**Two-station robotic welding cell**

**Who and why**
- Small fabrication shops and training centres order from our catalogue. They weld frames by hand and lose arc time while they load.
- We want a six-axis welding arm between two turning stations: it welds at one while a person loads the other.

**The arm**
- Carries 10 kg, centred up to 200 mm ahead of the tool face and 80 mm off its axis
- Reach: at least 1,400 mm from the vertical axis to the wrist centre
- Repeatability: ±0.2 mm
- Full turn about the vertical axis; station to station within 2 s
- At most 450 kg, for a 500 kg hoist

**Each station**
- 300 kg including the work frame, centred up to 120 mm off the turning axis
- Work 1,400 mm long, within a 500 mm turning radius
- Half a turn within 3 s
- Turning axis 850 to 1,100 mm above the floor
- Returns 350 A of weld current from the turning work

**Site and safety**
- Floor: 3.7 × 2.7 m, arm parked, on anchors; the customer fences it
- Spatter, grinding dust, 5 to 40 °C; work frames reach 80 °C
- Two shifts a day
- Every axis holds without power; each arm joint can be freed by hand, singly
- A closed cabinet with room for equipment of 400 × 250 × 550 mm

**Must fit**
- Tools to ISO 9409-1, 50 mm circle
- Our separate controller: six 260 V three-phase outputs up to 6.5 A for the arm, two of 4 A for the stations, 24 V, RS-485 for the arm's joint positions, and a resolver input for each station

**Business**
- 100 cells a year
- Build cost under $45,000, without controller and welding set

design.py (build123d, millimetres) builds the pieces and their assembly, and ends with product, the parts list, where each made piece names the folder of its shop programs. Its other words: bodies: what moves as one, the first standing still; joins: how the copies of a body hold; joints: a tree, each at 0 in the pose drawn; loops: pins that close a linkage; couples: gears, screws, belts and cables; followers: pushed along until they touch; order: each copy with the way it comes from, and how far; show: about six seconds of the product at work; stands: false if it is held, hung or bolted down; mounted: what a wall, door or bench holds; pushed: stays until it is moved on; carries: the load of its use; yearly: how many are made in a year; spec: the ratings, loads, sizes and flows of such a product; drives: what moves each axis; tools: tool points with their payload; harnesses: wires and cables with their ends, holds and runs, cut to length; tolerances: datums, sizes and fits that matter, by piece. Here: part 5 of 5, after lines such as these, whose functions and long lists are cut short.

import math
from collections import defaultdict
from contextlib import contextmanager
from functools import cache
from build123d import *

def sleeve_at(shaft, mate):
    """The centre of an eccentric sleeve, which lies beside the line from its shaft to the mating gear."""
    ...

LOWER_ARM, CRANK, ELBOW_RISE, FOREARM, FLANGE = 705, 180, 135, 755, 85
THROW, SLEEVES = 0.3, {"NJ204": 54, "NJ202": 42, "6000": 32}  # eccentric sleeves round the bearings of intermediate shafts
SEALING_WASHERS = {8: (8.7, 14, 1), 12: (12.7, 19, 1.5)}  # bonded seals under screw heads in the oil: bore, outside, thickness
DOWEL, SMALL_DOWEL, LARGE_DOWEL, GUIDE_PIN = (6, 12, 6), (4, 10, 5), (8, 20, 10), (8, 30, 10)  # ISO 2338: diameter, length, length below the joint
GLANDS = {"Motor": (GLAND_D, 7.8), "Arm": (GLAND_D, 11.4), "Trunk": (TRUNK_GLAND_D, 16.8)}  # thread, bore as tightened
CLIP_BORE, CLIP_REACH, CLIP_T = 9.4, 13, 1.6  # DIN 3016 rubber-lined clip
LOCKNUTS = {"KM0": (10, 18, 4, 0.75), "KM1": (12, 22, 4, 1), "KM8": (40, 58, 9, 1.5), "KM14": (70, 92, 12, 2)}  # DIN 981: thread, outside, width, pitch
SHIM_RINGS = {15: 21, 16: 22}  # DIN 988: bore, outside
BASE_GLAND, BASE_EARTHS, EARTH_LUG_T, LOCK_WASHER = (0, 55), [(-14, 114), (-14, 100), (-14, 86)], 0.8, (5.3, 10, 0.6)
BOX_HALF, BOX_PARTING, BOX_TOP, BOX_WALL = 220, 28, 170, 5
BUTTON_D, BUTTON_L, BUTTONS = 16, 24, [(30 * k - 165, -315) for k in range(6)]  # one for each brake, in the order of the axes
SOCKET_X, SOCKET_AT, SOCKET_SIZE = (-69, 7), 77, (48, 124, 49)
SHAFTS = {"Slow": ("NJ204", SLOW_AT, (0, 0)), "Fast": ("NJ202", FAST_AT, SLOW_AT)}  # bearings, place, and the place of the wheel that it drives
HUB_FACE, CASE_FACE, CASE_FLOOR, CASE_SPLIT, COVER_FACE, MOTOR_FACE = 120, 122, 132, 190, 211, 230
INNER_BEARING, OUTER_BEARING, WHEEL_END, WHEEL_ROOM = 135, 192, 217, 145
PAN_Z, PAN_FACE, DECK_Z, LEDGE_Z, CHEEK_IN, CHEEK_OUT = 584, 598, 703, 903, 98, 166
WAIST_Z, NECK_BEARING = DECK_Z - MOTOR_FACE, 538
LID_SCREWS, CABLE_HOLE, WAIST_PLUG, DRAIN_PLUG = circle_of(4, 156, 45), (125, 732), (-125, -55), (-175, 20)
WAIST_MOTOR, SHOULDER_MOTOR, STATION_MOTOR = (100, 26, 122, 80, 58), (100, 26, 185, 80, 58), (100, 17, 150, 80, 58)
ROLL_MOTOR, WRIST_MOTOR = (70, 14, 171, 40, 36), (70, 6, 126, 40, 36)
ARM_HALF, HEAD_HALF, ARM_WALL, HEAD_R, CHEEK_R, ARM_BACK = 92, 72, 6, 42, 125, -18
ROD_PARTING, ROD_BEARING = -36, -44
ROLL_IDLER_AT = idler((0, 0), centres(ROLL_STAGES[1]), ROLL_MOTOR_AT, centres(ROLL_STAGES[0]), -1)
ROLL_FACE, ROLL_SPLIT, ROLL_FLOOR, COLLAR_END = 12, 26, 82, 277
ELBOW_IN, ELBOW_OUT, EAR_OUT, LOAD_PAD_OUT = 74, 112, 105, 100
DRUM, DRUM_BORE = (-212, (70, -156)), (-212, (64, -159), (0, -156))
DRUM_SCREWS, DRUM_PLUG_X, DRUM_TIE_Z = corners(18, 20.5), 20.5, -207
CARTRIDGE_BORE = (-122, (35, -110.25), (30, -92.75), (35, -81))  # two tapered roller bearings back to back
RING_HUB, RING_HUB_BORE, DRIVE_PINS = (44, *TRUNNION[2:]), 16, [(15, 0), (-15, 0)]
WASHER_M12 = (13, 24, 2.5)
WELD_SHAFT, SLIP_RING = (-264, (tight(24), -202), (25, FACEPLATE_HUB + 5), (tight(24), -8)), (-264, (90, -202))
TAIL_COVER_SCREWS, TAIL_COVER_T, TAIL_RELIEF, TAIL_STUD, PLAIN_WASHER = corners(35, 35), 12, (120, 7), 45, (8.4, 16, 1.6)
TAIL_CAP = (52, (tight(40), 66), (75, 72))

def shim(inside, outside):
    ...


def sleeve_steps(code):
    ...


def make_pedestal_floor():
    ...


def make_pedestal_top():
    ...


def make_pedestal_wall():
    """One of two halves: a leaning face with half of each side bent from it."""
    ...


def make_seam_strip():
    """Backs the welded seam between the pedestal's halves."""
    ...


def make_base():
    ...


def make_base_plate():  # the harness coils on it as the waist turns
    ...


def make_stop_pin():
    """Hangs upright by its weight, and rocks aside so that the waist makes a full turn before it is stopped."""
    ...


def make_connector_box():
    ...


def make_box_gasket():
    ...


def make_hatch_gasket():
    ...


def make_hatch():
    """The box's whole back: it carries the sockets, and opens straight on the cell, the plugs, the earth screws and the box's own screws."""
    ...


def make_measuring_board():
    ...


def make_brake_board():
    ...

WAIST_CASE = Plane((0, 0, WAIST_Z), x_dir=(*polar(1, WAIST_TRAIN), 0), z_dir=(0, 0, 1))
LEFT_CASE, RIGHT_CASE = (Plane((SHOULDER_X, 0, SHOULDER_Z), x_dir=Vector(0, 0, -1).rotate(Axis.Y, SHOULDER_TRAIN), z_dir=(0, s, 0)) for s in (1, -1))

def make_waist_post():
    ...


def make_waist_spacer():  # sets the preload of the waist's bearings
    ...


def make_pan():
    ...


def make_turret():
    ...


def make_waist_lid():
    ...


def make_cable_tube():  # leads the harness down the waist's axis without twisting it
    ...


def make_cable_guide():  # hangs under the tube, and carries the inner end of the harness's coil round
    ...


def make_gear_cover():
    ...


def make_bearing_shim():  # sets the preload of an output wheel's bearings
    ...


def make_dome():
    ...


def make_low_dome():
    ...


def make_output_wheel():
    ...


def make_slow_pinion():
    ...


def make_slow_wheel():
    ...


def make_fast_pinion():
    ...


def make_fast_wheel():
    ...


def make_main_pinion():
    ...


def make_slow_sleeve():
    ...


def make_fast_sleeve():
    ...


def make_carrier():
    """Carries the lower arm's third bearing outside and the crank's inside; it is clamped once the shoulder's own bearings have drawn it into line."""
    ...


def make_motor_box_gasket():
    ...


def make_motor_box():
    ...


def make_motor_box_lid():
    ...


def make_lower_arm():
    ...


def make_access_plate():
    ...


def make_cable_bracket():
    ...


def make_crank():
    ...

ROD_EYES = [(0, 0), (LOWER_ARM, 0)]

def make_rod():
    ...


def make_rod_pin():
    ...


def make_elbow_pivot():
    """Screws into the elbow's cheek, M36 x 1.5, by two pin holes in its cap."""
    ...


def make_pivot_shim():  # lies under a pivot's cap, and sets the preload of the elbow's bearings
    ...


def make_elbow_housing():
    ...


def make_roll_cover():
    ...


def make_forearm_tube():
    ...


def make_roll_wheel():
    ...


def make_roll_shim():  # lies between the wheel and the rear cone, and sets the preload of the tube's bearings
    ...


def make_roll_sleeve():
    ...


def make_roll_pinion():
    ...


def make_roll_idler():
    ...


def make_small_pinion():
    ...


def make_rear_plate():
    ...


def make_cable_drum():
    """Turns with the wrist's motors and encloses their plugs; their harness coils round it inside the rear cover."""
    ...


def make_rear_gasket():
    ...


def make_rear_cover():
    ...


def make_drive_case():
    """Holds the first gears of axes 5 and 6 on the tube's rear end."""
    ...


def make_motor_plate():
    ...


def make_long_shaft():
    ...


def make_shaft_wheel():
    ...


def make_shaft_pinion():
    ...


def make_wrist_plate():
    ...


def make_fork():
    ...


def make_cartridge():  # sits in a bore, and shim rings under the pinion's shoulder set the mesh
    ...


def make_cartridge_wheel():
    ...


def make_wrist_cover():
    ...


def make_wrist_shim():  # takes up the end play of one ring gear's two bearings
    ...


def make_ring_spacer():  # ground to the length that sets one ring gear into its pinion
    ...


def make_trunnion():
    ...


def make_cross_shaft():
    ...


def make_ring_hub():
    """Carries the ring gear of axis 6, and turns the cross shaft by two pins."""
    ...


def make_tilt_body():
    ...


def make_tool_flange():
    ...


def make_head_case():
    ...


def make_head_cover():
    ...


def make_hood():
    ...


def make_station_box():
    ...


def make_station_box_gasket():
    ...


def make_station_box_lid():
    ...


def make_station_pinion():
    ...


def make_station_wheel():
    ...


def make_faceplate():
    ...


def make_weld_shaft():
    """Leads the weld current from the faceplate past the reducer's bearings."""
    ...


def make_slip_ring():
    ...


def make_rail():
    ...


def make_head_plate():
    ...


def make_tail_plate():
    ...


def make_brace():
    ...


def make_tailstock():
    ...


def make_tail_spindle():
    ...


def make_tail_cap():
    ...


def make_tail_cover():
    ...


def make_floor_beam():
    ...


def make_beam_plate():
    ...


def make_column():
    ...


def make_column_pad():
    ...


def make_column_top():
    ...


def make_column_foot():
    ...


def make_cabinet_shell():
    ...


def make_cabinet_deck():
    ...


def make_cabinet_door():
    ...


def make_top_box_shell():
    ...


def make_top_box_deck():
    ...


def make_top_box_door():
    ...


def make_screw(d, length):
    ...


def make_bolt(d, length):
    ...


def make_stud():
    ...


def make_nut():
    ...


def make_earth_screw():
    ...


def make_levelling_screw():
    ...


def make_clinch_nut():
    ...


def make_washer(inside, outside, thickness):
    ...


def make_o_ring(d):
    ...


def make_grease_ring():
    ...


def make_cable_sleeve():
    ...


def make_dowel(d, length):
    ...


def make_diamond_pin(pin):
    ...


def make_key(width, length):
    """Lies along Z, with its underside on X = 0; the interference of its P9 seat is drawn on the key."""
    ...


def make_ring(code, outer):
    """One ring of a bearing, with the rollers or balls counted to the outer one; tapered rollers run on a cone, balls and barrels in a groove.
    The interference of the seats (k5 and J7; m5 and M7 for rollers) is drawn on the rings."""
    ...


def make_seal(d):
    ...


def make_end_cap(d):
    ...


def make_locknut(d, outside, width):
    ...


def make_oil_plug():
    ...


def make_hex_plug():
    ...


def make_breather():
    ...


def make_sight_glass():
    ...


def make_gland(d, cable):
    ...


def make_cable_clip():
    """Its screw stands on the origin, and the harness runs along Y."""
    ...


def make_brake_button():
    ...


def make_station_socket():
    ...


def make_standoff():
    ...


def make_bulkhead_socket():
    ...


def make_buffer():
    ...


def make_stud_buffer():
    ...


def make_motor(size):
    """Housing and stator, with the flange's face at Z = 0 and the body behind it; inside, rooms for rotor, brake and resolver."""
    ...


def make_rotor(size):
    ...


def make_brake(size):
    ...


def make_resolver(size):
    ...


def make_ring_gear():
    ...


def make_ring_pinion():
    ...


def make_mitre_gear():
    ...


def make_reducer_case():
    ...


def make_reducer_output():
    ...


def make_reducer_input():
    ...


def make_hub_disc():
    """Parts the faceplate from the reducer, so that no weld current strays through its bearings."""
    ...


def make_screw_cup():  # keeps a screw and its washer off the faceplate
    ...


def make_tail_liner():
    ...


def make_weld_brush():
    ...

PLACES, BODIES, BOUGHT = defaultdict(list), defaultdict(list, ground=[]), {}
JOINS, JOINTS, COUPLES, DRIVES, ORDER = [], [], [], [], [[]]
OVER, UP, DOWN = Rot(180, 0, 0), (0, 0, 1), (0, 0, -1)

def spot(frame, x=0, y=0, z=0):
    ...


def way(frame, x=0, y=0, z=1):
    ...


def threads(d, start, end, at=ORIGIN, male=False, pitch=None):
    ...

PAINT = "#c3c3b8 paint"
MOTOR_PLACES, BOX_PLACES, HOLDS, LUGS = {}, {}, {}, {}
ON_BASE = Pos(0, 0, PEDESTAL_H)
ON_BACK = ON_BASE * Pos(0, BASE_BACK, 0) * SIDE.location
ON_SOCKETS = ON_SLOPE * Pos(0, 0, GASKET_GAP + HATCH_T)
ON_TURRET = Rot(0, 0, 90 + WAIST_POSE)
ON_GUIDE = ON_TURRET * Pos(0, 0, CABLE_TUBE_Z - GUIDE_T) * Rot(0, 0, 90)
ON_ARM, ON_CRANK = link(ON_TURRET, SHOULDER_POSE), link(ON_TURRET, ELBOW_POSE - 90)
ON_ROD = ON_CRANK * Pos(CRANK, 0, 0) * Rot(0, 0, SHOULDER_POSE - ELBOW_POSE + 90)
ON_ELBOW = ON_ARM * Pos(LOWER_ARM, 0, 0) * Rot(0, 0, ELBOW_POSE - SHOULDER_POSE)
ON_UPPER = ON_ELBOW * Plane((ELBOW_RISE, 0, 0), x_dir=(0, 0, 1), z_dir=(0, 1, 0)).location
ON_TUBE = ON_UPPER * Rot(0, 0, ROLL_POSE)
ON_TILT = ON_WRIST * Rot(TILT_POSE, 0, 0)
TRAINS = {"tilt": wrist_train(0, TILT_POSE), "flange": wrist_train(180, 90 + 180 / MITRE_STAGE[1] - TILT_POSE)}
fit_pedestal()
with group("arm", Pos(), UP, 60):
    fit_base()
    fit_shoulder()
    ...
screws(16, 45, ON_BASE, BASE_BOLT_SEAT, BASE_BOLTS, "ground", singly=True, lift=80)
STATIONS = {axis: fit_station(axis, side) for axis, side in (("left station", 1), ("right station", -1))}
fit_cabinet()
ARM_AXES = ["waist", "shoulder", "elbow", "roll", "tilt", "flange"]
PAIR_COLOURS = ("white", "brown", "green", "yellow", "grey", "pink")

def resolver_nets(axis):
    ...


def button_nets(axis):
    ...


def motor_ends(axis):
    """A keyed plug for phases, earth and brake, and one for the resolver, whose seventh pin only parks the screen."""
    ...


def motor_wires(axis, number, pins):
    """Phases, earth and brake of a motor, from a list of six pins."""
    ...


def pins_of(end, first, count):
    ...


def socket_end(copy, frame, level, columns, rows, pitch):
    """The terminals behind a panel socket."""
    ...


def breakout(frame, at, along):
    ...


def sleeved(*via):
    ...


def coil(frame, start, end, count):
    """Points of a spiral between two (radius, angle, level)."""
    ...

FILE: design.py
def arm_harness():
    ends = {"power": socket_end("Bulkhead socket-1", ON_SOCKETS * Pos(SOCKET_X[0], 0), -14, 4, 6, 6), "brakes": {"board": "Brake board-1", "ref": "J2"},
            "base earth": LUGS["to arm"], "arm earth": LUGS["arm"]}
    wires, cables = [["PE", "base earth.1", "arm earth.1", "1.5 mm2 PTFE flex green-yellow"]], []
    holds = HOLDS | {"box": breakout(ON_BACK, (*BASE_GLAND, 45), DOWN), "turret": breakout(ON_TURRET, (5, 4, DECK_Z + 70), UP),
                     "roll": breakout(ON_UPPER, (-80, -70, -190), (-1, 0.5, -0.2)),
                     "drum": {"tie": "Cable drum-1", **breakout(ON_TUBE, (0, (DRUM[1][0] + CLIP_BORE) / 2, DRUM_TIE_Z), (1, 0, 0))}}
    # Waist and roll are crossed in loose coils, which open and close like a clock's spring.
    waist_coil = coil(ON_BASE, (135, -115, 30), (90, -420, 30), 8)
    roll_coil = coil(ON_UPPER, (58, 25, -174), (48, 715, -205), 16)
    runs = [["power", 180, "box"], ["brakes", 130, "box"], ["base earth", 130, "box"], ["arm foot", 150, "arm earth"],
            sleeved("box", 39, "base", 800, *waist_coil, "guide", 385, spot(ON_GUIDE, 35, -3, -42), spot(ON_GUIDE), "deck", 61, "turret"),
            sleeved("turret", 300, spot(ON_TURRET, -110, 60, DECK_Z + 30), "waist"),
            sleeved("turret", 390, spot(ON_ARM, 0, 0, 47), "arm foot", 330, "arm head", 430, spot(ON_ELBOW, 0, 0, 33), "rear cover"),
            sleeved("rear cover", 140, "clip", 740, *roll_coil, "drum"), sleeved("rear cover", 160, spot(ON_UPPER, -5, -78, -190), "roll")]
    for axis, side in (("shoulder", 1), ("elbow", -1)):
        runs.append(sleeved("turret", 575, *(spot(ON_TURRET, CABLE_HOLE[0], side * y, CABLE_HOLE[1]) for y in (CHEEK_IN - 5, CHEEK_OUT + 15)), axis))
    tails = [*((axis, 50, 58) for axis in ARM_AXES[:3]), ("roll", 110, 98), ("drum", 95, 110), ("drum", 110, 110)]
    for k, (axis, (source, power, signal)) in enumerate(zip(ARM_AXES, tails), 1):
        ends |= motor_ends(axis) | {f"input {k}": {"board": "Measuring board-1", "ref": f"J{k + 1}", "keyed": "length and label"}}
        runs += [[f"input {k}", 185, "box"], [source, power, f"{axis} motor"], [source, signal, f"{axis} resolver"]]
        wires += motor_wires(axis, k, pins_of("power", 4 * k - 3, 4) + pins_of("brakes", 2 * k - 1, 2))
        cables.append({"kind": "6x0.08 screened robot cable", "d": 4.3, "from": f"input {k}", "to": f"{axis} resolver",
                       "cores": [[net, str(pin), str(pin), colour, 0.04] for pin, (net, colour) in enumerate(zip(resolver_nets(k), PAIR_COLOURS), 1)]
                       + [["GND", "7", "7", "screen", 0]]})
    return {"name": "Arm", "after": LAST_BEFORE_WIRING, "ends": ends, "holds": holds, "runs": runs, "wires": wires, "cables": cables}


def signal_harness():
    ends = {"signal": socket_end("Bulkhead socket-2", ON_SOCKETS * Pos(SOCKET_X[1], 0), -14, 4, 2, 6),
            "bus": {"board": "Measuring board-1", "ref": "J1"}, "release": {"board": "Brake board-1", "ref": "J1"}}
    wires = [[net, f"signal.{k}", f"bus.{k}", f"AWG24 {colour}", 0.3] for k, (net, colour) in
             enumerate((("+24V", "red"), ("GND", "black"), ("BUS_A", "green"), ("BUS_B", "yellow")), 1)]
    wires += [[net, f"signal.{k + 4}", f"release.{k}", f"AWG20 {colour}", 3.5] for k, (net, colour) in
              enumerate((("+24V_BRAKE", "red"), ("RELEASE", "orange"), ("0V_BRAKE", "blue")), 1)]
    return {"name": "Signal", "after": "Hatch gasket-1", "ends": ends, "wires": wires,
            "runs": [{"via": ["signal", 230, "bus"], "cover": "twisted"}, ["signal", 220, "release"]]}


def button_harness():
    ends, runs, wires = {"board": {"board": "Brake board-1", "ref": "J3"}}, [["board", 35, "fan"]], []
    for k, (x, y) in enumerate(BUTTONS, 1):
        ends[f"button {k}"] = {"on": f"Brake button-{k}", "by": "spade 2.8", "at": spot(ON_BASE, x, y, BOX_TOP - BUTTON_L), "out": DOWN, "row": (1, 0, 0), "pitch": 7}
        runs.append(["fan", 65 + 20 * abs(k - 3.5), f"button {k}"])
        wires += [[net, f"board.{2 * k - 2 + pin}", f"button {k}.{pin}", f"AWG24 {colour}", 0.5] for pin, net, colour in zip((1, 2), button_nets(k), ("red", "orange"))]
    return {"name": "Buttons", "after": "@connector box", "ends": ends, "holds": {"fan": breakout(ON_BACK, (-95, 100, 52), UP)}, "runs": runs, "wires": wires}


def earth_straps():
    low, high = (socket_end("Bulkhead socket-1", ON_SOCKETS * Pos(SOCKET_X[0], y), -14, 1, 1, 0) for y in (-33, 33))  # the earth terminals at both ends of the insert
    straps = (("Base", high, 230, LUGS["to socket"]), ("Hatch", low, 130, LUGS["hatch"]), ("Box", LUGS["to box"], 290, LUGS["box"]))
    return [{"name": f"{name} earth", "after": LAST_BEFORE_WIRING if name != "Hatch" else "@hatch", "ends": {"from": a, "to": b}, "runs": [["from", length, "to"]],
             "wires": [["PE", "from.1", "to.1", "2.5 mm2 flex green-yellow"]]} for name, a, length, b in straps]


def station_harness(axis, number):
    socket, place = STATIONS[axis]
    signals = [[net, f"socket.{k + 6}", f"{axis} resolver.{k}", f"AWG28 PTFE flex {colour}", 0.04] for k, (net, colour) in enumerate(zip(resolver_nets(number), PAIR_COLOURS), 1)]
    return {"name": axis.capitalize(), "after": socket, "ends": {"socket": socket_end(socket, place, -10, 4, 3, 4), **motor_ends(axis)},
            "runs": [["socket", 80, f"{axis} motor"], {"via": ["socket", 90, f"{axis} resolver"], "cover": "twisted"}],
            "wires": motor_wires(axis, number, pins_of("socket", 1, 6)) + signals}


HARNESSES = [arm_harness(), signal_harness(), button_harness(), *earth_straps(), *(station_harness(axis, number) for number, axis in enumerate(STATIONS, 7))]


def copies(name, piece):
    return [place * piece for place in PLACES[name]]


if __name__ == "__main__":
    assembly = Compound(children=[
        *copies("Pedestal floor", make_pedestal_floor()),  # Pedestal floor
        *copies("Pedestal wall", make_pedestal_wall()),  # Pedestal wall
        *copies("Seam strip", make_seam_strip()),  # Seam strip
        *copies("Pedestal top", make_pedestal_top()),  # Pedestal top
        *copies("Base", make_base()),  # Base
        *copies("Stop pin", make_stop_pin()),  # Stop pin
        *copies("Waist post", make_waist_post()),  # Waist post
        *copies("Pan", make_pan()),  # Pan
        *copies("Waist spacer", make_waist_spacer()),  # Waist spacer
        *copies("Slow sleeve", make_slow_sleeve()),  # Slow sleeve
        *copies("Fast sleeve", make_fast_sleeve()),  # Fast sleeve
        *copies("Slow pinion", make_slow_pinion()),  # Slow pinion
        *copies("Fast pinion", make_fast_pinion()),  # Fast pinion
        *copies("Slow wheel", make_slow_wheel()),  # Slow wheel
        *copies("Fast wheel", make_fast_wheel()),  # Fast wheel
        *copies("Output wheel", make_output_wheel()),  # Output wheel
        *copies("Turret", make_turret()),  # Turret
        *copies("Waist lid", make_waist_lid()),  # Waist lid
        *copies("Cable tube", make_cable_tube()),  # Cable tube
        *copies("Cable guide", make_cable_guide()),  # Cable guide
        *copies("Main pinion", make_main_pinion()),  # Main pinion
        *copies("Motor box", make_motor_box()),  # Motor box
        *copies("Measuring board", make_measuring_board()),  # Measuring board
        *copies("Brake board", make_brake_board()),  # Brake board
        *copies("Lower arm", make_lower_arm()),  # Lower arm
        *copies("Carrier", make_carrier()),  # Carrier
        *copies("Crank", make_crank()),  # Crank
        *copies("Cable bracket", make_cable_bracket()),  # Cable bracket
        *copies("Gear cover", make_gear_cover()),  # Gear cover
        *copies("Bearing shim", make_bearing_shim()),  # Bearing shim
        *copies("Dome", make_dome()),  # Dome
        *copies("Low dome", make_low_dome()),  # Low dome
        *copies("Elbow housing", make_elbow_housing()),  # Elbow housing
        *copies("Forearm tube", make_forearm_tube()),  # Forearm tube
        *copies("Roll sleeve", make_roll_sleeve()),  # Roll sleeve
        *copies("Roll shim", make_roll_shim()),  # Roll shim
        *copies("Roll wheel", make_roll_wheel()),  # Roll wheel
        *copies("Roll pinion", make_roll_pinion()),  # Roll pinion
        *copies("Roll idler", make_roll_idler()),  # Roll idler
        *copies("Roll cover", make_roll_cover()),  # Roll cover
        *copies("Small pinion", make_small_pinion()),  # Small pinion
        *copies("Drive case", make_drive_case()),  # Drive case
        *copies("Long shaft", make_long_shaft()),  # Long shaft
        *copies("Shaft wheel", make_shaft_wheel()),  # Shaft wheel
        *copies("Motor plate", make_motor_plate()),  # Motor plate
        *copies("Wrist plate", make_wrist_plate()),  # Wrist plate
        *copies("Shaft pinion", make_shaft_pinion()),  # Shaft pinion
        *copies("Fork", make_fork()),  # Fork
        *copies("Tilt body", make_tilt_body()),  # Tilt body
        *copies("Tool flange", make_tool_flange()),  # Tool flange
        *copies("Cartridge", make_cartridge()),  # Cartridge
        *copies("Cartridge wheel", make_cartridge_wheel()),  # Cartridge wheel
        *copies("Ring spacer", make_ring_spacer()),  # Ring spacer
        *copies("Trunnion", make_trunnion()),  # Trunnion
        *copies("Wrist shim", make_wrist_shim()),  # Wrist shim
        *copies("Wrist cover", make_wrist_cover()),  # Wrist cover
        *copies("Cross shaft", make_cross_shaft()),  # Cross shaft
        *copies("Ring hub", make_ring_hub()),  # Ring hub
        *copies("Cable drum", make_cable_drum()),  # Cable drum
        *copies("Rear plate", make_rear_plate()),  # Rear plate
        *copies("Pivot shim", make_pivot_shim()),  # Pivot shim
        *copies("Elbow pivot", make_elbow_pivot()),  # Elbow pivot
        *copies("Rod", make_rod()),  # Rod
        *copies("Rod pin", make_rod_pin()),  # Rod pin
        *copies("Motor box gasket", make_motor_box_gasket()),  # Motor box gasket
        *copies("Motor box lid", make_motor_box_lid()),  # Motor box lid
        *copies("Access plate", make_access_plate()),  # Access plate
        *copies("Rear gasket", make_rear_gasket()),  # Rear gasket
        *copies("Rear cover", make_rear_cover()),  # Rear cover
        *copies("Base plate", make_base_plate()),  # Base plate
        *copies("Box gasket", make_box_gasket()),  # Box gasket
        *copies("Connector box", make_connector_box()),  # Connector box
        *copies("Hatch gasket", make_hatch_gasket()),  # Hatch gasket
        *copies("Hatch", make_hatch()),  # Hatch
        *copies("Column foot", make_column_foot()),  # Column foot
        *copies("Column", make_column()),  # Column
        *copies("Column top", make_column_top()),  # Column top
        *copies("Column pad", make_column_pad()),  # Column pad
        *copies("Floor beam", make_floor_beam()),  # Floor beam
        *copies("Beam plate", make_beam_plate()),  # Beam plate
        *copies("Head case", make_head_case()),  # Head case
        *copies("Station wheel", make_station_wheel()),  # Station wheel
        *copies("Head cover", make_head_cover()),  # Head cover
        *copies("Station pinion", make_station_pinion()),  # Station pinion
        *copies("Faceplate", make_faceplate()),  # Faceplate

        *copies("Weld shaft", make_weld_shaft()),  # Weld shaft
        *copies("Slip ring", make_slip_ring()),  # Slip ring
        *copies("Hood", make_hood()),  # Hood
        *copies("Station box", make_station_box()),  # Station box
        *copies("Head plate", make_head_plate()),  # Head plate
        *copies("Rail", make_rail()),  # Rail
        *copies("Brace", make_brace()),  # Brace
        *copies("Tail plate", make_tail_plate()),  # Tail plate
        *copies("Tailstock", make_tailstock()),  # Tailstock
        *copies("Tail spindle", make_tail_spindle()),  # Tail spindle
        *copies("Tail cover", make_tail_cover()),  # Tail cover
        *copies("Tail cap", make_tail_cap()),  # Tail cap
        *copies("Station box gasket", make_station_box_gasket()),  # Station box gasket
        *copies("Station box lid", make_station_box_lid()),  # Station box lid
        *copies("Cabinet deck", make_cabinet_deck()),  # Cabinet deck
        *copies("Cabinet shell", make_cabinet_shell()),  # Cabinet shell
        *copies("Cabinet door", make_cabinet_door()),  # Cabinet door
        *copies("Top box shell", make_top_box_shell()),  # Top box shell
        *copies("Top box deck", make_top_box_deck()),  # Top box deck
        *copies("Top box door", make_top_box_door()),  # Top box door
        *copies("Arm gland", make_gland(*GLANDS["Arm"])),  # Arm gland
        *copies("Bearing 2208 inner", make_ring("2208", outer=False)),  # Bearing 2208 inner
        *copies("Bearing 2208 outer", make_ring("2208", outer=True)),  # Bearing 2208 outer
        *copies("Bearing 30202 inner", make_ring("30202", outer=False)),  # Bearing 30202 inner
        *copies("Bearing 30202 outer", make_ring("30202", outer=True)),  # Bearing 30202 outer
        *copies("Bearing 32006 inner", make_ring("32006", outer=False)),  # Bearing 32006 inner
        *copies("Bearing 32006 outer", make_ring("32006", outer=True)),  # Bearing 32006 outer
        *copies("Bearing 32916 inner", make_ring("32916", outer=False)),  # Bearing 32916 inner
        *copies("Bearing 32916 outer", make_ring("32916", outer=True)),  # Bearing 32916 outer
        *copies("Bearing 32918 inner", make_ring("32918", outer=False)),  # Bearing 32918 inner
        *copies("Bearing 32918 outer", make_ring("32918", outer=True)),  # Bearing 32918 outer
        *copies("Bearing 32920 inner", make_ring("32920", outer=False)),  # Bearing 32920 inner
        *copies("Bearing 32920 outer", make_ring("32920", outer=True)),  # Bearing 32920 outer
        *copies("Bearing 6000 inner", make_ring("6000", outer=False)),  # Bearing 6000 inner
        *copies("Bearing 6000 outer", make_ring("6000", outer=True)),  # Bearing 6000 outer
        *copies("Bearing 6002 inner", make_ring("6002", outer=False)),  # Bearing 6002 inner
        *copies("Bearing 6002 outer", make_ring("6002", outer=True)),  # Bearing 6002 outer
        *copies("Bearing 61807 inner", make_ring("61807", outer=False)),  # Bearing 61807 inner
        *copies("Bearing 61807 outer", make_ring("61807", outer=True)),  # Bearing 61807 outer
        *copies("Bearing 61809 inner", make_ring("61809", outer=False)),  # Bearing 61809 inner
        *copies("Bearing 61809 outer", make_ring("61809", outer=True)),  # Bearing 61809 outer
        *copies("Bearing 61830 inner", make_ring("61830", outer=False)),  # Bearing 61830 inner
        *copies("Bearing 61830 outer", make_ring("61830", outer=True)),  # Bearing 61830 outer
        *copies("Bearing 61906 inner", make_ring("61906", outer=False)),  # Bearing 61906 inner
        *copies("Bearing 61906 outer", make_ring("61906", outer=True)),  # Bearing 61906 outer
        *copies("Bearing 6800 inner", make_ring("6800", outer=False)),  # Bearing 6800 inner
        *copies("Bearing 6800 outer", make_ring("6800", outer=True)),  # Bearing 6800 outer
        *copies("Bearing NJ202 inner", make_ring("NJ202", outer=False)),  # Bearing NJ202 inner
        *copies("Bearing NJ202 outer", make_ring("NJ202", outer=True)),  # Bearing NJ202 outer
        *copies("Bearing NJ204 inner", make_ring("NJ204", outer=False)),  # Bearing NJ204 inner
        *copies("Bearing NJ204 outer", make_ring("NJ204", outer=True)),  # Bearing NJ204 outer
        *copies("Bearing NKI100 inner", make_ring("NKI100", outer=False)),  # Bearing NKI100 inner
        *copies("Bearing NKI100 outer", make_ring("NKI100", outer=True)),  # Bearing NKI100 outer
        *copies("Bearing WS22205 inner", make_ring("WS22205", outer=False)),  # Bearing WS22205 inner
        *copies("Bearing WS22205 outer", make_ring("WS22205", outer=True)),  # Bearing WS22205 outer
        *copies("Bolt M10x25 with thread lock", make_bolt(10, 25)),  # Bolt M10x25 with thread lock
        *copies("Brake button", make_brake_button()),  # Brake button
        *copies("Breather", make_breather()),  # Breather
        *copies("Buffer", make_buffer()),  # Buffer
        *copies("Bulkhead socket", make_bulkhead_socket()),  # Bulkhead socket
        *copies("Cable clip", make_cable_clip()),  # Cable clip
        *copies("Cable sleeve", make_cable_sleeve()),  # Cable sleeve
        *copies("Clinch nut", make_clinch_nut()),  # Clinch nut
        *copies("Diamond guide pin", make_diamond_pin(GUIDE_PIN)),  # Diamond guide pin
        *copies("Diamond pin", make_diamond_pin(DOWEL)),  # Diamond pin
        *copies("Dowel 12x70", make_dowel(12, 70)),  # Dowel 12x70
        *copies("Dowel 4x10", make_dowel(4, 10)),  # Dowel 4x10
        *copies("Dowel 6x12", make_dowel(6, 12)),  # Dowel 6x12
        *copies("Dowel 8x20", make_dowel(8, 20)),  # Dowel 8x20
        *copies("Dowel 8x30", make_dowel(8, 30)),  # Dowel 8x30
        *copies("Earth screw", make_earth_screw()),  # Earth screw
        *copies("End cap 32", make_end_cap(32)),  # End cap 32
        *copies("End cap 48", make_end_cap(48)),  # End cap 48
        *copies("End cap 52", make_end_cap(52)),  # End cap 52
        *copies("Grease ring", make_grease_ring()),  # Grease ring
        *copies("Hex plug", make_hex_plug()),  # Hex plug
        *copies("Hub disc", make_hub_disc()),  # Hub disc
        *copies("Key 10x28", make_key(10, 28)),  # Key 10x28
        *copies("Key 2x8", make_key(2, 8)),  # Key 2x8
        *copies("Key 3x10", make_key(3, 10)),  # Key 3x10
        *copies("Key 3x14", make_key(3, 14)),  # Key 3x14
        *copies("Key 4x12", make_key(4, 12)),  # Key 4x12
        *copies("Key 5x16", make_key(5, 16)),  # Key 5x16
        *copies("Key 6x18", make_key(6, 18)),  # Key 6x18
        *copies("Levelling screw", make_levelling_screw()),  # Levelling screw
        *copies("Locknut KM0", make_locknut(*LOCKNUTS["KM0"][:3])),  # Locknut KM0
        *copies("Locknut KM1", make_locknut(*LOCKNUTS["KM1"][:3])),  # Locknut KM1
        *copies("Locknut KM14", make_locknut(*LOCKNUTS["KM14"][:3])),  # Locknut KM14
        *copies("Locknut KM8", make_locknut(*LOCKNUTS["KM8"][:3])),  # Locknut KM8
        *copies("Mitre gear", make_mitre_gear()),  # Mitre gear
        *copies("Motor gland", make_gland(*GLANDS["Motor"])),  # Motor gland
        *copies("Nut with thread lock", make_nut()),  # Nut with thread lock
        *copies("O-ring 40", make_o_ring(40)),  # O-ring 40
        *copies("O-ring 80", make_o_ring(80)),  # O-ring 80
        *copies("Oil plug", make_oil_plug()),  # Oil plug
        *copies("Reducer case", make_reducer_case()),  # Reducer case
        *copies("Reducer input", make_reducer_input()),  # Reducer input
        *copies("Reducer output", make_reducer_output()),  # Reducer output
        *copies("Ring gear", make_ring_gear()),  # Ring gear
        *copies("Ring pinion", make_ring_pinion()),  # Ring pinion
        *copies("Roll brake", make_brake(ROLL_MOTOR)),  # Roll brake
        *copies("Roll motor", make_motor(ROLL_MOTOR)),  # Roll motor
        *copies("Roll resolver", make_resolver(ROLL_MOTOR)),  # Roll resolver
        *copies("Roll rotor", make_rotor(ROLL_MOTOR)),  # Roll rotor
        *copies("Screw M12x120 with thread lock", make_screw(12, 120)),  # Screw M12x120 with thread lock
        *copies("Screw M12x40 with thread lock", make_screw(12, 40)),  # Screw M12x40 with thread lock
        *copies("Screw M12x45 with thread lock", make_screw(12, 45)),  # Screw M12x45 with thread lock
        *copies("Screw M12x55 with thread lock", make_screw(12, 55)),  # Screw M12x55 with thread lock
        *copies("Screw M16x45 with thread lock", make_screw(16, 45)),  # Screw M16x45 with thread lock
        *copies("Screw M3x6", make_screw(3, 6)),  # Screw M3x6
        *copies("Screw M4x10 with thread lock", make_screw(4, 10)),  # Screw M4x10 with thread lock
        *copies("Screw M4x12 with thread lock", make_screw(4, 12)),  # Screw M4x12 with thread lock
        *copies("Screw M4x16 with thread lock", make_screw(4, 16)),  # Screw M4x16 with thread lock
        *copies("Screw M4x8 with thread lock", make_screw(4, 8)),  # Screw M4x8 with thread lock
        *copies("Screw M5x10 with thread lock", make_screw(5, 10)),  # Screw M5x10 with thread lock
        *copies("Screw M5x12 with thread lock", make_screw(5, 12)),  # Screw M5x12 with thread lock
        *copies("Screw M5x16 with thread lock", make_screw(5, 16)),  # Screw M5x16 with thread lock
        *copies("Screw M5x20 with thread lock", make_screw(5, 20)),  # Screw M5x20 with thread lock
        *copies("Screw M5x40 with thread lock", make_screw(5, 40)),  # Screw M5x40 with thread lock
        *copies("Screw M5x8 with thread lock", make_screw(5, 8)),  # Screw M5x8 with thread lock
        *copies("Screw M6x12 with thread lock", make_screw(6, 12)),  # Screw M6x12 with thread lock
        *copies("Screw M6x16 with thread lock", make_screw(6, 16)),  # Screw M6x16 with thread lock
        *copies("Screw M6x20 with thread lock", make_screw(6, 20)),  # Screw M6x20 with thread lock
        *copies("Screw M6x25 with thread lock", make_screw(6, 25)),  # Screw M6x25 with thread lock
        *copies("Screw M6x40 with thread lock", make_screw(6, 40)),  # Screw M6x40 with thread lock
        *copies("Screw M6x65 with thread lock", make_screw(6, 65)),  # Screw M6x65 with thread lock
        *copies("Screw M8x20 with thread lock", make_screw(8, 20)),  # Screw M8x20 with thread lock
        *copies("Screw M8x25 with thread lock", make_screw(8, 25)),  # Screw M8x25 with thread lock
        *copies("Screw M8x35 with thread lock", make_screw(8, 35)),  # Screw M8x35 with thread lock
        *copies("Screw M8x60 with thread lock", make_screw(8, 60)),  # Screw M8x60 with thread lock
        *copies("Screw cup", make_screw_cup()),  # Screw cup
        *copies("Seal 100", make_seal(100)),  # Seal 100
        *copies("Seal 110", make_seal(110)),  # Seal 110
        *copies("Seal 25", make_seal(25)),  # Seal 25
        *copies("Seal 35", make_seal(35)),  # Seal 35
        *copies("Seal 45", make_seal(45)),  # Seal 45
        *copies("Seal 65", make_seal(65)),  # Seal 65
        *copies("Seal 70", make_seal(70)),  # Seal 70
        *copies("Sealing washer M12", make_washer(*SEALING_WASHERS[12])),  # Sealing washer M12
        *copies("Sealing washer M8", make_washer(*SEALING_WASHERS[8])),  # Sealing washer M8
        *copies("Shim ring 15", shim(15.1, SHIM_RINGS[15])),  # Shim ring 15
        *copies("Shim ring 16", shim(16.1, SHIM_RINGS[16])),  # Shim ring 16
        *copies("Shoulder brake", make_brake(SHOULDER_MOTOR)),  # Shoulder brake
        *copies("Shoulder motor", make_motor(SHOULDER_MOTOR)),  # Shoulder motor
        *copies("Shoulder resolver", make_resolver(SHOULDER_MOTOR)),  # Shoulder resolver
        *copies("Shoulder rotor", make_rotor(SHOULDER_MOTOR)),  # Shoulder rotor
        *copies("Sight glass", make_sight_glass()),  # Sight glass
        *copies("Standoff", make_standoff()),  # Standoff
        *copies("Station brake", make_brake(STATION_MOTOR)),  # Station brake
        *copies("Station motor", make_motor(STATION_MOTOR)),  # Station motor
        *copies("Station resolver", make_resolver(STATION_MOTOR)),  # Station resolver
        *copies("Station rotor", make_rotor(STATION_MOTOR)),  # Station rotor
        *copies("Station socket", make_station_socket()),  # Station socket
        *copies("Stud", make_stud()),  # Stud
        *copies("Stud buffer", make_stud_buffer()),  # Stud buffer
        *copies("Tail liner", make_tail_liner()),  # Tail liner
        *copies("Toothed lock washer", make_washer(*LOCK_WASHER)),  # Toothed lock washer
        *copies("Trunk gland", make_gland(*GLANDS["Trunk"])),  # Trunk gland
        *copies("Waist brake", make_brake(WAIST_MOTOR)),  # Waist brake
        *copies("Waist motor", make_motor(WAIST_MOTOR)),  # Waist motor
        *copies("Waist resolver", make_resolver(WAIST_MOTOR)),  # Waist resolver
        *copies("Waist rotor", make_rotor(WAIST_MOTOR)),  # Waist rotor
        *copies("Washer", make_washer(*PLAIN_WASHER)),  # Washer
        *copies("Washer M12", make_washer(*WASHER_M12)),  # Washer M12
        *copies("Weld brush", make_weld_brush()),  # Weld brush
        *copies("Wrist brake", make_brake(WRIST_MOTOR)),  # Wrist brake
        *copies("Wrist motor", make_motor(WRIST_MOTOR)),  # Wrist motor
        *copies("Wrist resolver", make_resolver(WRIST_MOTOR)),  # Wrist resolver
        *copies("Wrist rotor", make_rotor(WRIST_MOTOR)),  # Wrist rotor
    ])

MADE = {  # material and finish: pieces
    ("mild steel S235", PAINT): "Pedestal floor, Pedestal top, Pedestal wall, Seam strip, Waist lid, Cable tube, Hatch, Access plate, Rail, Head plate, Tail plate, Brace, "
                                "Tail cover, Floor beam, Beam plate, Column, Column pad, Column top, Column foot",
    ("steel DC01", PAINT): "Base plate, Cabinet shell, Cabinet deck, Cabinet door, Top box shell, Top box deck, Top box door",
    ("mild steel S235", "zinc steel"): "Cable bracket, Cable guide",
    ("aluminium 6061-T6", "aluminium"): "Cable drum",
    ("cast iron", PAINT): "Base, Pan, Turret, Head case, Head cover, Tailstock",
    ("ductile iron", PAINT): "Lower arm, Crank, Forearm tube, Faceplate, Tilt body",
    ("ductile iron EN-GJS-500-7", PAINT): "Rod",
    ("aluminium A356", PAINT): "Connector box, Gear cover, Dome, Low dome, Elbow housing, Rear cover, Fork, Hood",
    ("aluminium 6061-T6", PAINT): "Motor box, Station box, Roll cover, Drive case, Motor plate, Wrist plate, Wrist cover",
    ("aluminium 5052-H32", PAINT): "Motor box lid, Station box lid, Rear plate",
    ("alloy steel 42CrMo4", "steel"): "Output wheel, Slow pinion, Slow wheel, Fast pinion, Fast wheel, Main pinion, Roll wheel, Roll pinion, Roll idler, "
                                      "Small pinion, Shaft wheel, Shaft pinion, Cartridge wheel, Station pinion, Station wheel, Long shaft, Trunnion, "
                                      "Cross shaft, Ring hub, Tool flange, Rod pin",
    ("steel C45", PAINT): "Waist post, Stop pin, Elbow pivot, Tail spindle, Tail cap",
    ("steel C45", "steel"): "Waist spacer, Carrier, Cartridge, Slow sleeve, Fast sleeve, Roll sleeve, Ring spacer",
    ("spring steel", "steel"): "Bearing shim, Pivot shim, Roll shim, Wrist shim",
    ("copper", "copper"): "Weld shaft, Slip ring",
    ("rubber NBR", "black rubber"): "Box gasket, Hatch gasket, Motor box gasket, Station box gasket, Rear gasket",
    ("FR4", "green plastic"): "Measuring board, Brake board",
}
PIECES = {name: {"folder": name.lower().replace(" ", "_"), "material": material, "finish": finish}
          for (material, finish), names in MADE.items() for name in names.split(", ")}
PIECES["Elbow pivot"]["threads"] = threads(36, 108, 90, male=True, pitch=1.5)
PIECES["Elbow housing"]["threads"] = [{"male": False, "d": 36, "pitch": 1.5, "from": [s * ELBOW_OUT, -ELBOW_RISE, 0], "to": [s * 87, -ELBOW_RISE, 0]} for s in (1, -1)]


def held_to(size, *rounds, **notes):
    """Drawing notes for round faces, each (diameter, a point on its axis)."""
    return [{"at": list(at), "d": d, "size": size, "ra": 1.6, **notes} for d, at in rounds]


def cup_seats(*rounds, position=0.1):
    """The seats of roller bearings' outer rings lie under size, near M7 (ISO 286)."""
    return [note for d, at in rounds for note in held_to([-0.04 if d > 80 else -0.03, 0], (d, at), position=position)]


def train_seats(case, cup, sleeves):
    """One side of a main gear train; the sleeves' throw takes up the error in the places of these seats."""
    seats = [(SLEEVES[code], spot(case.location, *sleeve_at(shaft, mate), sleeves)) for code, shaft, mate in SHAFTS.values()]
    return cup_seats((140, spot(case.location, 0, 0, cup + 10)), position=0.08) + held_to("H7", *seats, position=0.08)


ROLL_SLEEVE_AT = sleeve_at(ROLL_IDLER_AT, (0, 0))
HELD = {
    "Pan": train_seats(WAIST_CASE, NECK_BEARING - WAIST_Z, CASE_FLOOR - 5),
    "Turret": train_seats(WAIST_CASE, OUTER_BEARING, CASE_SPLIT + 5) + [note for case in (LEFT_CASE, RIGHT_CASE) for note in train_seats(case, INNER_BEARING, CASE_FLOOR - 5)],
    "Gear cover": train_seats(Plane.XY, OUTER_BEARING, CASE_SPLIT + 5),
    "Elbow housing": cup_seats((110, (0, 0, 95)), (125, (0, 0, 250))) + held_to("H7", (SLEEVES["6000"], (*ROLL_SLEEVE_AT, ROLL_FLOOR + 4)), position=0.08),
    "Roll cover": held_to("H7", (SLEEVES["6000"], (*ROLL_SLEEVE_AT, ROLL_SPLIT - 4)), position=0.08),
    "Lower arm": held_to("JS7", (190, (0, 0, -97))) + cup_seats(*((55, (LOWER_ARM, 0, s * (HEAD_HALF - 8))) for s in (1, -1))),
    "Carrier": cup_seats((130, (0, 0, 105))),
    "Crank": held_to([0, 0.04], (100, (0, 0, -105))),
    **{f"{name} sleeve": held_to("js6", (sleeve_steps(code)[1][0], (0, 0, 4))) for name, code in zip(("Slow", "Fast", "Roll"), SLEEVES)},
    "Rod": cup_seats(*((52, (*at, ROD_PARTING)) for at in ROD_EYES)),
    "Cartridge": cup_seats(*((35, (0, 0, CARTRIDGE_BORE[k][1] - 5)) for k in (1, 3))),
    "Tool flange": held_to("H7", (31.5, (0, 0, FLANGE - 3))),
    "Weld shaft": held_to("js6", *((WELD_SHAFT[1][0], (0, 0, WELD_SHAFT[k][1] - 15)) for k in (1, 3))),
    "Slip ring": held_to("H6", (24, (0, 0, SLIP_RING[1][1] - 15))),
    "Tail cap": held_to("js7", (TAIL_CAP[1][0], (0, 0, TAIL_CAP[0] + 7))),
}

product = {
    "name": "Six-axis industrial welding robot arm with two positioner stations",
    "yearly": 100,
    "pieces": PIECES | BOUGHT,
    "bodies": dict(BODIES),
    "joins": JOINS,
    "joints": JOINTS,
    # The rod closes the parallelogram. The tilt adds to the flange's train, and the controller takes it out again.
    "loops": [{"between": ["rod", "upper arm"], "at": spot(ON_ROD, LOWER_ARM, 0, ROD_PARTING), "axis": way(ON_ROD)},
              {"between": ["ring hub", "cross shaft"], "at": spot(TRAINS["flange"][1], *DRIVE_PINS[0], RING_HUB[0] + 3), "axis": way(TRAINS["flange"][1])}],
    "couples": COUPLES,
    "followers": [{"joint": "stop pin", "between": ["Stop pin-1", "Pan-1"], "pushed": True}],  # its weight rights it again
    "drives": DRIVES,
    "tools": [{"on": "Tool flange-1", "at": spot(ON_TILT, 0, 0, FLANGE), "payload_kg": 10}],
    "carries": [{"on": [f"Rail-{k}", f"Rail-{k + 1}"], "newtons": 2500} for k in (1, 3)],  # 300 kg a station, with its frame
    "tolerances": {**{name: {"general": "ISO 2768-mK", "features": features} for name, features in HELD.items()},
                   "together": [["Trunnion", "Tilt body"], ["Cross shaft", "Ring hub"]]},
    "harnesses": HARNESSES,
    "order": ORDER[0],
    "stands": False,
    "mounted": ["Pedestal floor-1", *(f"Column foot-{k}" for k in range(1, 5)), "Cabinet deck-1"],  # by floor anchors, inside the fence that the user puts up
    "show": [
        {"move": {"left station": -43, "waist": 38, "shoulder": -12, "elbow": -8, "roll": 50, "tilt": 90}, "seconds": 1.4},
        {"move": {"waist": 0, "shoulder": 4, "elbow": -22, "tilt": 104, "flange": 90}, "seconds": 1.6, "steady": True},
        {"move": {"waist": -30, "shoulder": -35, "elbow": -45, "roll": -20, "tilt": 40, "flange": -90, "right station": 43, "left station": -133}, "seconds": 1.2},
        {"move": {"waist": -95, "shoulder": -12, "elbow": -8, "roll": 50, "tilt": 90, "flange": 0, "left station": -223}, "seconds": 1.2},
        {"move": {"waist": -58, "shoulder": 4, "elbow": -22, "tilt": 104, "flange": -90}, "seconds": 1.6, "steady": True},
    ],
    # the 830 kg for pedestal, stations and cabinet is an estimate.
    "spec": {"grams": 1210000, "mates": [["Tool flange-1", "PCD 50"]]},
}
